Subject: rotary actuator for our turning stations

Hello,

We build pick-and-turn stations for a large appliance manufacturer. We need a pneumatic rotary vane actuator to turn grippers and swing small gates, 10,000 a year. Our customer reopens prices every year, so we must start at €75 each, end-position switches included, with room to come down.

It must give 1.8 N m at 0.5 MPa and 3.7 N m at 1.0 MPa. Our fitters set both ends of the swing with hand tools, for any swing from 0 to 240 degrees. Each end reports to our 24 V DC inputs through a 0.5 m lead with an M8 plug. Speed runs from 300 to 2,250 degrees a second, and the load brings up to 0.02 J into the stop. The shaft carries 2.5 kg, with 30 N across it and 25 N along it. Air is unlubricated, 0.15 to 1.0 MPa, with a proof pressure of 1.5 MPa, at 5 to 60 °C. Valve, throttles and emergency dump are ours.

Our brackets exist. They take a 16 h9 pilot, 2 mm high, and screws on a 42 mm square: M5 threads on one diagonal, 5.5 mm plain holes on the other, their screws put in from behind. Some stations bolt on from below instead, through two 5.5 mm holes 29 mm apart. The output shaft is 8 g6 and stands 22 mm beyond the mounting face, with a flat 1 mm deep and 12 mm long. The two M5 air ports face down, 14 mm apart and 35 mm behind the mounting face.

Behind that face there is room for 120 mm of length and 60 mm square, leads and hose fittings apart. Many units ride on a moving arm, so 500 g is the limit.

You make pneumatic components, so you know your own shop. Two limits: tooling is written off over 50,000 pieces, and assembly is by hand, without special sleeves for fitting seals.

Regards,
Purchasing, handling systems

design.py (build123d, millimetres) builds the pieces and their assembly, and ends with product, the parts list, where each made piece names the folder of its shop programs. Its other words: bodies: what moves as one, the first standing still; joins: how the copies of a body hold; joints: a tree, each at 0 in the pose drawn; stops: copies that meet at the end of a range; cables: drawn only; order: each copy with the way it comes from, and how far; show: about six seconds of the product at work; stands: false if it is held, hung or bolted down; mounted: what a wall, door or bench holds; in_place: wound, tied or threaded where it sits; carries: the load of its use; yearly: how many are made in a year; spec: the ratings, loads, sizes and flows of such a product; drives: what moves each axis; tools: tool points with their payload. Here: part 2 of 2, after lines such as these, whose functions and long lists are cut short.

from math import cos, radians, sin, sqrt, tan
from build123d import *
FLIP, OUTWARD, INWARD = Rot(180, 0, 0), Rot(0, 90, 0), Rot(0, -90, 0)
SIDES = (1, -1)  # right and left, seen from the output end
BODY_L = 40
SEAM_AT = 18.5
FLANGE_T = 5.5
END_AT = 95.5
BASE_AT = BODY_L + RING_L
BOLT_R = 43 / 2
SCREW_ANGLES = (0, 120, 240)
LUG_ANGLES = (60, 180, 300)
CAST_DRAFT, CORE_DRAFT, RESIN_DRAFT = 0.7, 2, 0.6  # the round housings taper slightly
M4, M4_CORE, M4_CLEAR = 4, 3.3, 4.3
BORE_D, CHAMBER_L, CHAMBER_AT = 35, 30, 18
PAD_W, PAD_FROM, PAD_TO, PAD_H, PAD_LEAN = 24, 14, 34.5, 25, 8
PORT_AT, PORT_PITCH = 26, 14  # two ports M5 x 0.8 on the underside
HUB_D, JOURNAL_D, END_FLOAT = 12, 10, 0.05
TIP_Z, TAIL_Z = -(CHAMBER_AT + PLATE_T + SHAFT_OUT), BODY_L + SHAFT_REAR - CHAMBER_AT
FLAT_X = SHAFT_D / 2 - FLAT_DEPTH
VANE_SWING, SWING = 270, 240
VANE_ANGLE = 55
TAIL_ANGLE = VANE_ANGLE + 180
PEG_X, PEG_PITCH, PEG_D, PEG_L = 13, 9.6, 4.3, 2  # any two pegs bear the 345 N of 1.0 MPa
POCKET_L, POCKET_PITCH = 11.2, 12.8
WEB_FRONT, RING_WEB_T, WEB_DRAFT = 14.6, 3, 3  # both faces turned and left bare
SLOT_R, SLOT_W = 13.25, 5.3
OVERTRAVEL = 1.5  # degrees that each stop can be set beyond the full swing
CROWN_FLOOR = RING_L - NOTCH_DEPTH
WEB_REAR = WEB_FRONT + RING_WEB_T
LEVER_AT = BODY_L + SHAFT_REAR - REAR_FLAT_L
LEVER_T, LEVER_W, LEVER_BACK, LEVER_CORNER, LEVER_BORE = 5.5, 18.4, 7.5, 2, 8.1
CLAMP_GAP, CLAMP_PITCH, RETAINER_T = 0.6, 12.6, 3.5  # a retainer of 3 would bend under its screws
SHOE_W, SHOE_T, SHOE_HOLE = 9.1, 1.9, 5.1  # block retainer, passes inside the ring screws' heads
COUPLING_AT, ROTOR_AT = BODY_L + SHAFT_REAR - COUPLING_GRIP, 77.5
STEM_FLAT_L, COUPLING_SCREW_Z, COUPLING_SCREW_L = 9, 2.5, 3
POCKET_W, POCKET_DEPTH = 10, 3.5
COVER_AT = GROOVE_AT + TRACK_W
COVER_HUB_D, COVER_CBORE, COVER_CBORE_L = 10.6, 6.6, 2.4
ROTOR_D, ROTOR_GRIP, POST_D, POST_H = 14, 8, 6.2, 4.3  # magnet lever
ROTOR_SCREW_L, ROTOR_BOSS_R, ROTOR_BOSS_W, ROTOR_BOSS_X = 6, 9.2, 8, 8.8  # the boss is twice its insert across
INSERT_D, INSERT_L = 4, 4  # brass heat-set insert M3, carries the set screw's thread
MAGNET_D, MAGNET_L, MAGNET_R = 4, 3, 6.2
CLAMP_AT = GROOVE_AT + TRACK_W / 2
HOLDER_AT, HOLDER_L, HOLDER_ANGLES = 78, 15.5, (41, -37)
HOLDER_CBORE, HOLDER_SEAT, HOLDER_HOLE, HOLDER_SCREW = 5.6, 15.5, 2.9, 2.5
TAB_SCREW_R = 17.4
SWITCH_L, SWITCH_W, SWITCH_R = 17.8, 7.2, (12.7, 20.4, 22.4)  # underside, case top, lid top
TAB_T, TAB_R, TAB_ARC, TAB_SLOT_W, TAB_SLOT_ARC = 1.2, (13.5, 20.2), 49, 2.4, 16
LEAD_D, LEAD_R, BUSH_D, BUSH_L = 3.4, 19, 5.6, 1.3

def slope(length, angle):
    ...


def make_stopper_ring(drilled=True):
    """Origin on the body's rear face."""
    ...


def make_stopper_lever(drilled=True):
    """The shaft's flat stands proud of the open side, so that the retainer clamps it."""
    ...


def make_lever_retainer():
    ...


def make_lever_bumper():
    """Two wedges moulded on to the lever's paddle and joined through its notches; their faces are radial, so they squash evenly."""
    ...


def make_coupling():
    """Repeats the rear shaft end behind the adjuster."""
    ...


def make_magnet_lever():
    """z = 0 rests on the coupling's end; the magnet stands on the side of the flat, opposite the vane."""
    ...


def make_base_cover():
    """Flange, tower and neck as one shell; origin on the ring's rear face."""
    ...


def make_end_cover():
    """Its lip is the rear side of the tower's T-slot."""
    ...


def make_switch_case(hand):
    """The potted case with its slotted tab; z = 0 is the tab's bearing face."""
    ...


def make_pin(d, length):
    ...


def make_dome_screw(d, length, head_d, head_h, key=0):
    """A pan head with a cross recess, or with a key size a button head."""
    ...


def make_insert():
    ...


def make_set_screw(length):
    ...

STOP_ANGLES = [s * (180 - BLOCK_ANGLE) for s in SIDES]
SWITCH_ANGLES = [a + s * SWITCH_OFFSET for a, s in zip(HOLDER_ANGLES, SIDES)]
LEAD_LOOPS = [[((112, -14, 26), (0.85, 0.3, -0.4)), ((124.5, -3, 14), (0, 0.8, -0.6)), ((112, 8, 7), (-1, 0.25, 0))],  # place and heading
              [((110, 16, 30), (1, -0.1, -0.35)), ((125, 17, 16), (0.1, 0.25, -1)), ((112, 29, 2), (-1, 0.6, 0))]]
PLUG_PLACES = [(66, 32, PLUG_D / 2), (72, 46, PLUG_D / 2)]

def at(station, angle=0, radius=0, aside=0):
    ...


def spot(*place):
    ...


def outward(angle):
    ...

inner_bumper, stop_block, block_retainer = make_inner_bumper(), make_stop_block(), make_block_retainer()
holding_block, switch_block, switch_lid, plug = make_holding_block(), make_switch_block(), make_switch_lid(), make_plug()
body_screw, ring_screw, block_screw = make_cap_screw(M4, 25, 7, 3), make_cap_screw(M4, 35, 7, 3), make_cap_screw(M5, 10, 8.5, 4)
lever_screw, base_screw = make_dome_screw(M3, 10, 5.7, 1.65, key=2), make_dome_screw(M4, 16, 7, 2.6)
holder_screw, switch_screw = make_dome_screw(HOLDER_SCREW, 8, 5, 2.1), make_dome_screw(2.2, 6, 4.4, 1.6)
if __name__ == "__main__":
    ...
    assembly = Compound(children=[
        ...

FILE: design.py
        *[at(CHAMBER_AT + s * POCKET_PITCH / 2, 180) * turn * inner_bumper for turn in (FLIP, Rot()) for s in SIDES],  # Inner bumper
        at(BODY_L) * make_stopper_ring(),  # Stopper ring-1
        *[at(BODY_L + CROWN_FLOOR, a, BOLT_R) * ring_screw for a in LUG_ANGLES],  # Ring screw
        at(LEVER_AT, TAIL_ANGLE) * make_stopper_lever(),  # Stopper lever-1
        at(LEVER_AT + LEVER_T / 2, TAIL_ANGLE, FLAT_X) * OUTWARD * make_lever_retainer(),  # Lever retainer-1
        *[at(LEVER_AT + LEVER_T / 2, TAIL_ANGLE, FLAT_X + RETAINER_T, s * CLAMP_PITCH / 2) * OUTWARD * lever_screw for s in SIDES],  # Lever screw
        at(LEVER_AT, TAIL_ANGLE) * make_lever_bumper(),  # Lever bumper-1
        *[at(BODY_L + WEB_FRONT, a) * stop_block for a in STOP_ANGLES],  # Stop block
        *[at(BODY_L + WEB_REAR, a) * block_retainer for a in STOP_ANGLES],  # Block retainer
        *[at(BODY_L + WEB_REAR + SHOE_T, a, SLOT_R) * block_screw for a in STOP_ANGLES],  # Block screw
        at(COUPLING_AT, TAIL_ANGLE) * make_coupling(),  # Coupling-1
        at(COUPLING_AT + COUPLING_SCREW_Z, TAIL_ANGLE, FLAT_X + COUPLING_SCREW_L) * OUTWARD * make_set_screw(COUPLING_SCREW_L),  # Coupling screw-1
        at(ROTOR_AT, TAIL_ANGLE) * make_magnet_lever(),  # Magnet lever-1
        at(ROTOR_AT - ROTOR_GRIP / 2, TAIL_ANGLE, ROTOR_BOSS_X - slope(ROTOR_GRIP / 2, RESIN_DRAFT)) * OUTWARD * make_insert(),  # Magnet lever insert-1
        at(ROTOR_AT - ROTOR_GRIP / 2, TAIL_ANGLE, FLAT_X + ROTOR_SCREW_L) * OUTWARD * make_set_screw(ROTOR_SCREW_L),  # Magnet lever screw-1
        at(ROTOR_AT + POST_H - MAGNET_L, TAIL_ANGLE, MAGNET_R) * make_pin(MAGNET_D, MAGNET_L),  # Magnet-1
        at(BASE_AT) * make_base_cover(),  # Base cover-1
        *[at(BASE_AT + FLANGE_T - POCKET_DEPTH, a, BOLT_R) * base_screw for a in SCREW_ANGLES],  # Base screw
        at(COVER_AT) * make_end_cover(),  # End cover-1
        at(END_AT - COVER_CBORE_L) * make_dome_screw(3, 10, 6, 2.1),  # Cover screw-1
        *[at(CLAMP_AT, a) * holding_block for a in HOLDER_ANGLES],  # Holding block
        *[at(HOLDER_AT, a) * switch_block for a in HOLDER_ANGLES],  # Switch block
        *[at(CLAMP_AT, a, HOLDER_SEAT) * OUTWARD * holder_screw for a in HOLDER_ANGLES],  # Holder screw
        at(HOLDER_AT, SWITCH_ANGLES[0]) * make_switch_case(1),  # Right switch-1
        at(HOLDER_AT, SWITCH_ANGLES[0]) * switch_lid,  # Right switch lid-1
        at(HOLDER_AT, SWITCH_ANGLES[1]) * make_switch_case(-1),  # Left switch-1
        at(HOLDER_AT, SWITCH_ANGLES[1]) * switch_lid,  # Left switch lid-1
        *[at(HOLDER_AT - TAB_T, a, TAB_SCREW_R) * FLIP * switch_screw for a in HOLDER_ANGLES],  # Switch screw
        *[Pos(place) * INWARD * plug for place in PLUG_PLACES],  # Plug
    ])

REAR, FRONT = [1, 0, 0], [-1, 0, 0]
SWING_RANGE = [-SWING / 2 - VANE_ANGLE, SWING / 2 - VANE_ANGLE]
VANE_TORQUE = 0.5 * CHAMBER_L * (BORE_D ** 2 - HUB_D ** 2) / 8  # N mm at 0.5 MPa
LEAD_AT = HOLDER_AT + SWITCH_L - TAB_T
HANDS = ((1, "right"), (2, "left"))
PAINT, RESIN = "#a6abb1 paint", "#979d99 plastic"
BEARING = "BEARING 688"
SWITCH = "solid-state magnetic sensor switch, two-wire 24 V 40 mA, with lead, {} hand"


def made(folder, material, finish, **more):
    return {"folder": folder, "material": material, "finish": finish, **more}


def special_screw(name, d, pitch, length, grams):
    return {"bought": f"{name} M{d}x{length}", "material": "steel", "finish": "zinc steel", "grams": grams,
            "threads": [{"male": True, "d": d, "pitch": pitch, "from": [0, 0, 0], "to": [0, 0, -length]}]}


def plastics_screw(d, pitch, length, grams):
    return {"bought": f"WN 1411 thread-forming pan head screw for plastics {d}x{length}", "material": "stainless steel", "finish": "stainless steel",
            "grams": grams, "threads": [{"male": True, "d": d, "pitch": -pitch, "from": [0, 0, 0], "to": [0, 0, -length]}]}


def copies(name, count):
    return [f"{name}-{n + 1}" for n in range(count)]


def setting(name, station, travel, clamped, **more):
    """Set by hand about the shaft's axis, then clamped by its screw."""
    return {"name": name, "type": "hinge", "on": "housing", "moves": name, "at": spot(station), "axis": REAR, "range": travel, "holds_by": clamped, **more}


def lead(n, hand):
    """From the switch, round a slack loop, to its plug."""
    way = [[f"{hand} switch", spot(LEAD_AT, SWITCH_ANGLES[n - 1], LEAD_R), REAR], *[["housing", *point] for point in LEAD_LOOPS[n - 1]],
           ["housing", PLUG_PLACES[n - 1], FRONT]]
    return {"d": LEAD_D, "finish": "#b4b8c0 plastic", "through": way}


def put(names, way, travel):
    return {"put": [names] if isinstance(names, str) else names, "from": way, "travel": travel}


def fit_half(n, way):
    return [put([f"Bearing outer ring-{n}", f"Bearing inner ring-{n}"], way, 30), put(f"Backup ring-{n}", way, 25), put(f"Shaft O-ring-{n}", way, 25)]


def fit_switch(n, hand, angle):
    return [{"group": f"{hand} sensor", "steps": [{"put": [f"Switch block-{n}"]}, put([f"{hand} switch-1", f"{hand} switch lid-1"], FRONT, 25),
                                                  put(f"Switch screw-{n}", FRONT, 12)]},
            put(f"@{hand} sensor", outward(angle), 25), put(f"Holder screw-{n}", outward(angle), 20)]


product = {
    "name": "Pneumatic single-vane rotary actuator, size 30, with angle adjuster and switch unit",
    "yearly": 10000,
    "pieces": {
        "Front body": made("front_body", "aluminium A380", PAINT),
        "Rear body": made("rear_body", "aluminium A380", PAINT),
        "Mounting plate": made("mounting_plate", "aluminium 6061-T6", "#bdc0c3 anodised aluminium"),
        "Label": made("label", "PET", "#d8dae0 plastic", flexible=True),
        "Vane shaft": made("vane_shaft", "alloy steel 42CrMo4", "steel"),
        "Vane seal": made("vane_seal", "rubber NBR", "black rubber"),
        "Backup ring": made("backup_ring", "stainless steel 303", "stainless steel"),
        "Stopper": made("stopper", "PBT-GF30", "#e4e0d2 plastic"),
        "Stopper seal": made("stopper_seal", "rubber NBR", "black rubber"),
        "Inner bumper": made("inner_bumper", "rubber NBR", "black rubber"),
        "Stopper ring": made("stopper_ring", "aluminium A380", PAINT),
        "Stopper lever": made("stopper_lever", "alloy steel 42CrMo4", "zinc steel"),
        "Lever retainer": made("lever_retainer", "alloy steel 42CrMo4", "zinc steel"),
        "Lever bumper": made("lever_bumper", "rubber NBR", "black rubber"),
        "Stop block": made("stop_block", "alloy steel 42CrMo4", "zinc steel"),
        "Block retainer": made("block_retainer", "steel C45", "zinc steel"),
        "Coupling": made("coupling", "aluminium 6061-T6", "aluminium"),
        "Magnet lever": made("magnet_lever", "PBT-GF30", RESIN),
        "Base cover": made("base_cover", "PBT-GF30", RESIN),
        "End cover": made("end_cover", "PBT-GF30", RESIN),
        "Holding block": made("holding_block", "stainless steel 304", "stainless steel"),
        "Switch block": made("switch_block", "PBT-GF30", RESIN),
        # The two rings are one bought bearing; its shields are drawn with the outer ring and its balls left out
        "Bearing outer ring": {"bought": BEARING, "material": "bearing steel", "finish": "steel", "grams": 2.8},
        "Bearing inner ring": {"bought": BEARING, "material": "bearing steel", "finish": "steel", "grams": 1.2},
        "Shaft O-ring": {"bought": "ORING 10x1.5", "material": "rubber NBR"},
        "Dowel": {"bought": "ISO2338 3x8"},
        "Magnet": {"bought": "MAGNET 4x3"},
        "Plate screw": {"bought": "ISO4762 M5x12", "finish": "zinc steel"},
        "Plate washer": {"bought": "DIN 7980 lock washer M5", "material": "steel", "finish": "zinc steel", "grams": 0.5},
        "Body screw": {"bought": "ISO4762 M4x25", "finish": "zinc steel"},
        "Ring screw": {"bought": "ISO4762 M4x35", "finish": "zinc steel"},
        "Base screw": special_screw("JIS B 1111 cross-recess pan head screw", M4, 0.7, 16, 1.9),
        "Block screw": {"bought": "ISO4762 M5x10"},  # class 12.9
        "Lever screw": {"bought": "ISO7380 M3x10"},  # class 10.9
        "Coupling screw": {"bought": f"ISO4026 M3x{COUPLING_SCREW_L}"},
        "Magnet lever insert": {"bought": f"INSERT M3x{INSERT_L}"},
        "Magnet lever screw": {"bought": f"ISO4026 M3x{ROTOR_SCREW_L}"},
        "Cover screw": plastics_screw(3, 1.34, 10, 0.7),
        "Holder screw": {"bought": "ISO7045 M2.5x8", "finish": "stainless steel"},
        "Switch screw": plastics_screw(2.2, 0.98, 6, 0.25),
        # Case and lid are one potted switch, bought whole; drawn as two pieces
        "Right switch": {"bought": SWITCH.format("right"), "material": "PBT", "finish": "#a5a8a3 plastic", "grams": 9},
        "Right switch lid": {"bought": SWITCH.format("right"), "material": "PBT", "finish": "#26262e plastic", "grams": 0.5},
        "Left switch": {"bought": SWITCH.format("left"), "material": "PBT", "finish": "#a5a8a3 plastic", "grams": 9},
        "Left switch lid": {"bought": SWITCH.format("left"), "material": "PBT", "finish": "#26262e plastic", "grams": 0.5},
        "Plug": {"bought": "M8 3-pin keyed sensor plug, 30 V 3 A", "material": "TPU", "finish": "black plastic", "grams": 5},
    },
    "bodies": {
        "housing": ["Front body-1"],
        "shaft": ["Vane shaft-1", "Vane seal-1", *copies("Bearing inner ring", 2), "Stopper lever-1", "Lever retainer-1", *copies("Lever screw", 2),
                  "Lever bumper-1", "Coupling-1", "Coupling screw-1", "Magnet lever-1", "Magnet lever insert-1", "Magnet lever screw-1", "Magnet-1"],
        **{f"{hand} stop": [f"{name}-{n}" for name in ("Stop block", "Block retainer", "Block screw")] for n, hand in HANDS},
        **{f"{hand} switch": [f"{hand.title()} switch-1", f"{hand.title()} switch lid-1",
                              *[f"{name}-{n}" for name in ("Switch block", "Holding block", "Holder screw", "Switch screw")]] for n, hand in HANDS},
    },
    # Each bearing is a push fit, shut in between its body's shoulder and the back-up ring; the shaft's shoulders meet the inner rings.
    "joins": [
        ["Vane seal-1", "Vane shaft-1", "overmould"],
        ["Rear body-1", "Front body-1", "glue"],  # the flange sealant; the screws bear the load
        ["Backup ring-1", "Front body-1", "press"],
        ["Backup ring-2", "Rear body-1", "press"],
        *[[pin, "Front body-1", "press"] for pin in copies("Dowel", 2)],
        ["Stopper lever-1", "Vane shaft-1", "clamp"],
        ["Lever bumper-1", "Stopper lever-1", "overmould"],
        ["Magnet lever insert-1", "Magnet lever-1", "press"],  # set hot; the resin flows into its knurl
        ["Magnet-1", "Magnet lever-1", "glue"],
        ["Label-1", "Front body-1", "glue"],
    ],
    "joints": [
        # With both stops wide open; without the adjuster the vane runs on to the inner bumpers, 270 degrees in all
        {"name": "swing", "type": "hinge", "on": "housing", "moves": "shaft", "at": spot(CHAMBER_AT), "axis": REAR, "range": SWING_RANGE},
        # A block screw's 7.5 kN puts 4 kN on the web's outer rim, which alone holds 10 N m on each face (friction 0.15); the inner rim
        # only keeps the block level. The worst blow, 0.02 J on top of the peak torque, is 8.6 N m.
        setting("right stop", BODY_L + WEB_FRONT, [-SWING, OVERTRAVEL], ["Stop block-1", "Stopper ring-1"], after={"swing": SWING_RANGE[0]}),
        setting("left stop", BODY_L + WEB_FRONT, [-OVERTRAVEL, SWING], ["Stop block-2", "Stopper ring-1"], after={"swing": SWING_RANGE[1]}),
        # The T-slot runs all round, and each switch can stand anywhere on it; these ranges end at the other switch where it is now
        setting("right switch", CLAMP_AT, [-5, 184], ["Switch block-1", "Base cover-1"]),
        setting("left switch", CLAMP_AT, [-184, 5], ["Switch block-2", "Base cover-1"]),
    ],
    "stops": [{"joint": "swing", "at": end, "between": ["Lever bumper-1", block]} for end, block in zip(SWING_RANGE[::-1], copies("Stop block", 2))],
    # Rated at 0.5 MPa and peak at 1.0 MPa, after seal friction; 0.04 s for 90 degrees, and 0.02 J at most into a stop
    "drives": [{"joint": "swing", "by": ["Rear body-1", "Vane shaft-1"], "rated": 1.8, "peak": 3.7, "speed": 2250, "brake": False}],
    # The payload is the shaft's 25 N. Its inertia sets the speed: 2.6e-5 kg m2 at 2250 degrees a second, 1.5e-3 throttled to 300.
    "tools": [{"on": "Vane shaft-1", "at": spot(CHAMBER_AT + TIP_Z), "payload_kg": 2.5}],
    # Air: 0.15 to 1.0 MPa from the host machine's 5/2 valve to the two M5 ports; its stop button dumps that air.
    # 24 V DC, 40 mA each, from two inputs of the host's controller: Plug-1 and the first lead reach the right switch,
    # Plug-2 and the second lead the left one. Each lead has two cores, brown (+) on pin 1 and blue (-) on pin 4.
    "cables": [lead(n, hand) for n, hand in HANDS],  # each lead is 0.5 m long and comes moulded to its switch and plug; drawn short
    # Machine screws go in with medium thread locker; the block and holder screws, which the user resets, have a nylon patch instead.
    # Tightening in N m: plate screws 3.5; body and ring screws 2.4; block screws 8; lever screws 1.2; base screws 0.4;
    # coupling and cover screws 0.3; magnet lever, holder and switch screws 0.15.
    # Seals are greased. The shaft's flats lie well inside the O-rings' bore, and cones and ramps lead every seal in without a sleeve.
    # The closed body is proved at 1.5 MPa and leak-tested from both ports before the adjuster goes on.
    "order": [
        {"put": ["Front body-1"]}, *fit_half(1, REAR), put(copies("Dowel", 2), REAR, 12),
        {"group": "vane", "steps": [{"put": ["Vane shaft-1"]}, {"put": ["Vane seal-1"], "in_place": "poured"}]},  # vulcanised on
        put("@vane", REAR, 60),
        {"group": "stopper", "steps": [{"put": ["Stopper-1"]}, put("Stopper seal-1", outward(180), 20), put(copies("Inner bumper", 4), outward(180), 15)]},
        put("@stopper", REAR, 55),
        {"group": "rear half", "steps": [{"put": ["Rear body-1"]}, *fit_half(2, FRONT)]},
        put("@rear half", REAR, 40), put(copies("Body screw", 3), REAR, 35),
        {"group": "lever", "steps": [{"put": ["Stopper lever-1"]}, put("Lever bumper-1", outward(VANE_ANGLE), 10)]},  # vulcanised on
        put("@lever", REAR, 20), put("Lever retainer-1", outward(TAIL_ANGLE), 25), put(copies("Lever screw", 2), outward(TAIL_ANGLE), 30),
        put("Coupling-1", REAR, 10), put("Coupling screw-1", outward(TAIL_ANGLE), 25),
        {"group": "adjuster", "steps": [{"put": ["Stopper ring-1"]}, put(copies("Stop block", 2), FRONT, 25),
                                        put(copies("Block retainer", 2), REAR, 10), put(copies("Block screw", 2), REAR, 20)]},
        put("@adjuster", REAR, 50), put(copies("Ring screw", 3), REAR, 45),
        {"group": "magnet", "steps": [{"put": ["Magnet lever-1"]}, put("Magnet lever insert-1", outward(TAIL_ANGLE), 10), put("Magnet-1", REAR, 8)]},
        put("@magnet", REAR, 12), put("Magnet lever screw-1", outward(TAIL_ANGLE), 25),
        put("Base cover-1", REAR, 30), put(copies("Base screw", 3), REAR, 25),
        put(copies("Holding block", 2), REAR, 10), put("End cover-1", REAR, 10), put("Cover screw-1", REAR, 15),
        *fit_switch(1, "Right", HOLDER_ANGLES[0]), *fit_switch(2, "Left", HOLDER_ANGLES[1]), put(copies("Plug", 2), [0, 1, 0], 20),
        put("Mounting plate-1", FRONT, 35), put(copies("Plate washer", 2), FRONT, 10), put(copies("Plate screw", 2), FRONT, 25),
        put("Label-1", outward(0), 15),
    ],
    "show": [{"move": {"swing": SWING_RANGE[1]}, "seconds": 0.8}, {"move": {"swing": SWING_RANGE[0]}, "seconds": 1.4},
             {"move": {"swing": SWING_RANGE[1]}, "seconds": 1.4}, {"move": {"swing": SWING_RANGE[0]}, "seconds": 1.4}, {"move": {"swing": 0}, "seconds": 1}],
    "stands": False,
    "mounted": ["Mounting plate-1"],
    "carries": [{"on": ["Vane shaft-1"], "newtons": 30}, {"on": ["Vane shaft-1"], "newtons": 25, "way": REAR}],
    "spec": {
        "grams": 450,
        "volts": 24,
        "work": [{"drive": "swing", "by": "fluid", "out": "swing", "travel": SWING, "newtons": 1800, "rated": VANE_TORQUE}],
        "loads": [{"joint": "swing", "newton_metres": 3.7}, {"in": "Front body-1", "bar": 10}, {"in": "Rear body-1", "bar": 10}],
        "mates": [["Rear body-1", "M5"], ["Mounting plate-1", "holes 42"]],
        "flows": [{"of": "air", "bar": 10, "in": spot(PORT_AT, 0, 1 - PAD_H, s * PORT_PITCH / 2), "out": spot(SEAM_AT, VANE_ANGLE + s * 30, PEG_X), "bore": 1.5}
                  for s in SIDES],
    },
}
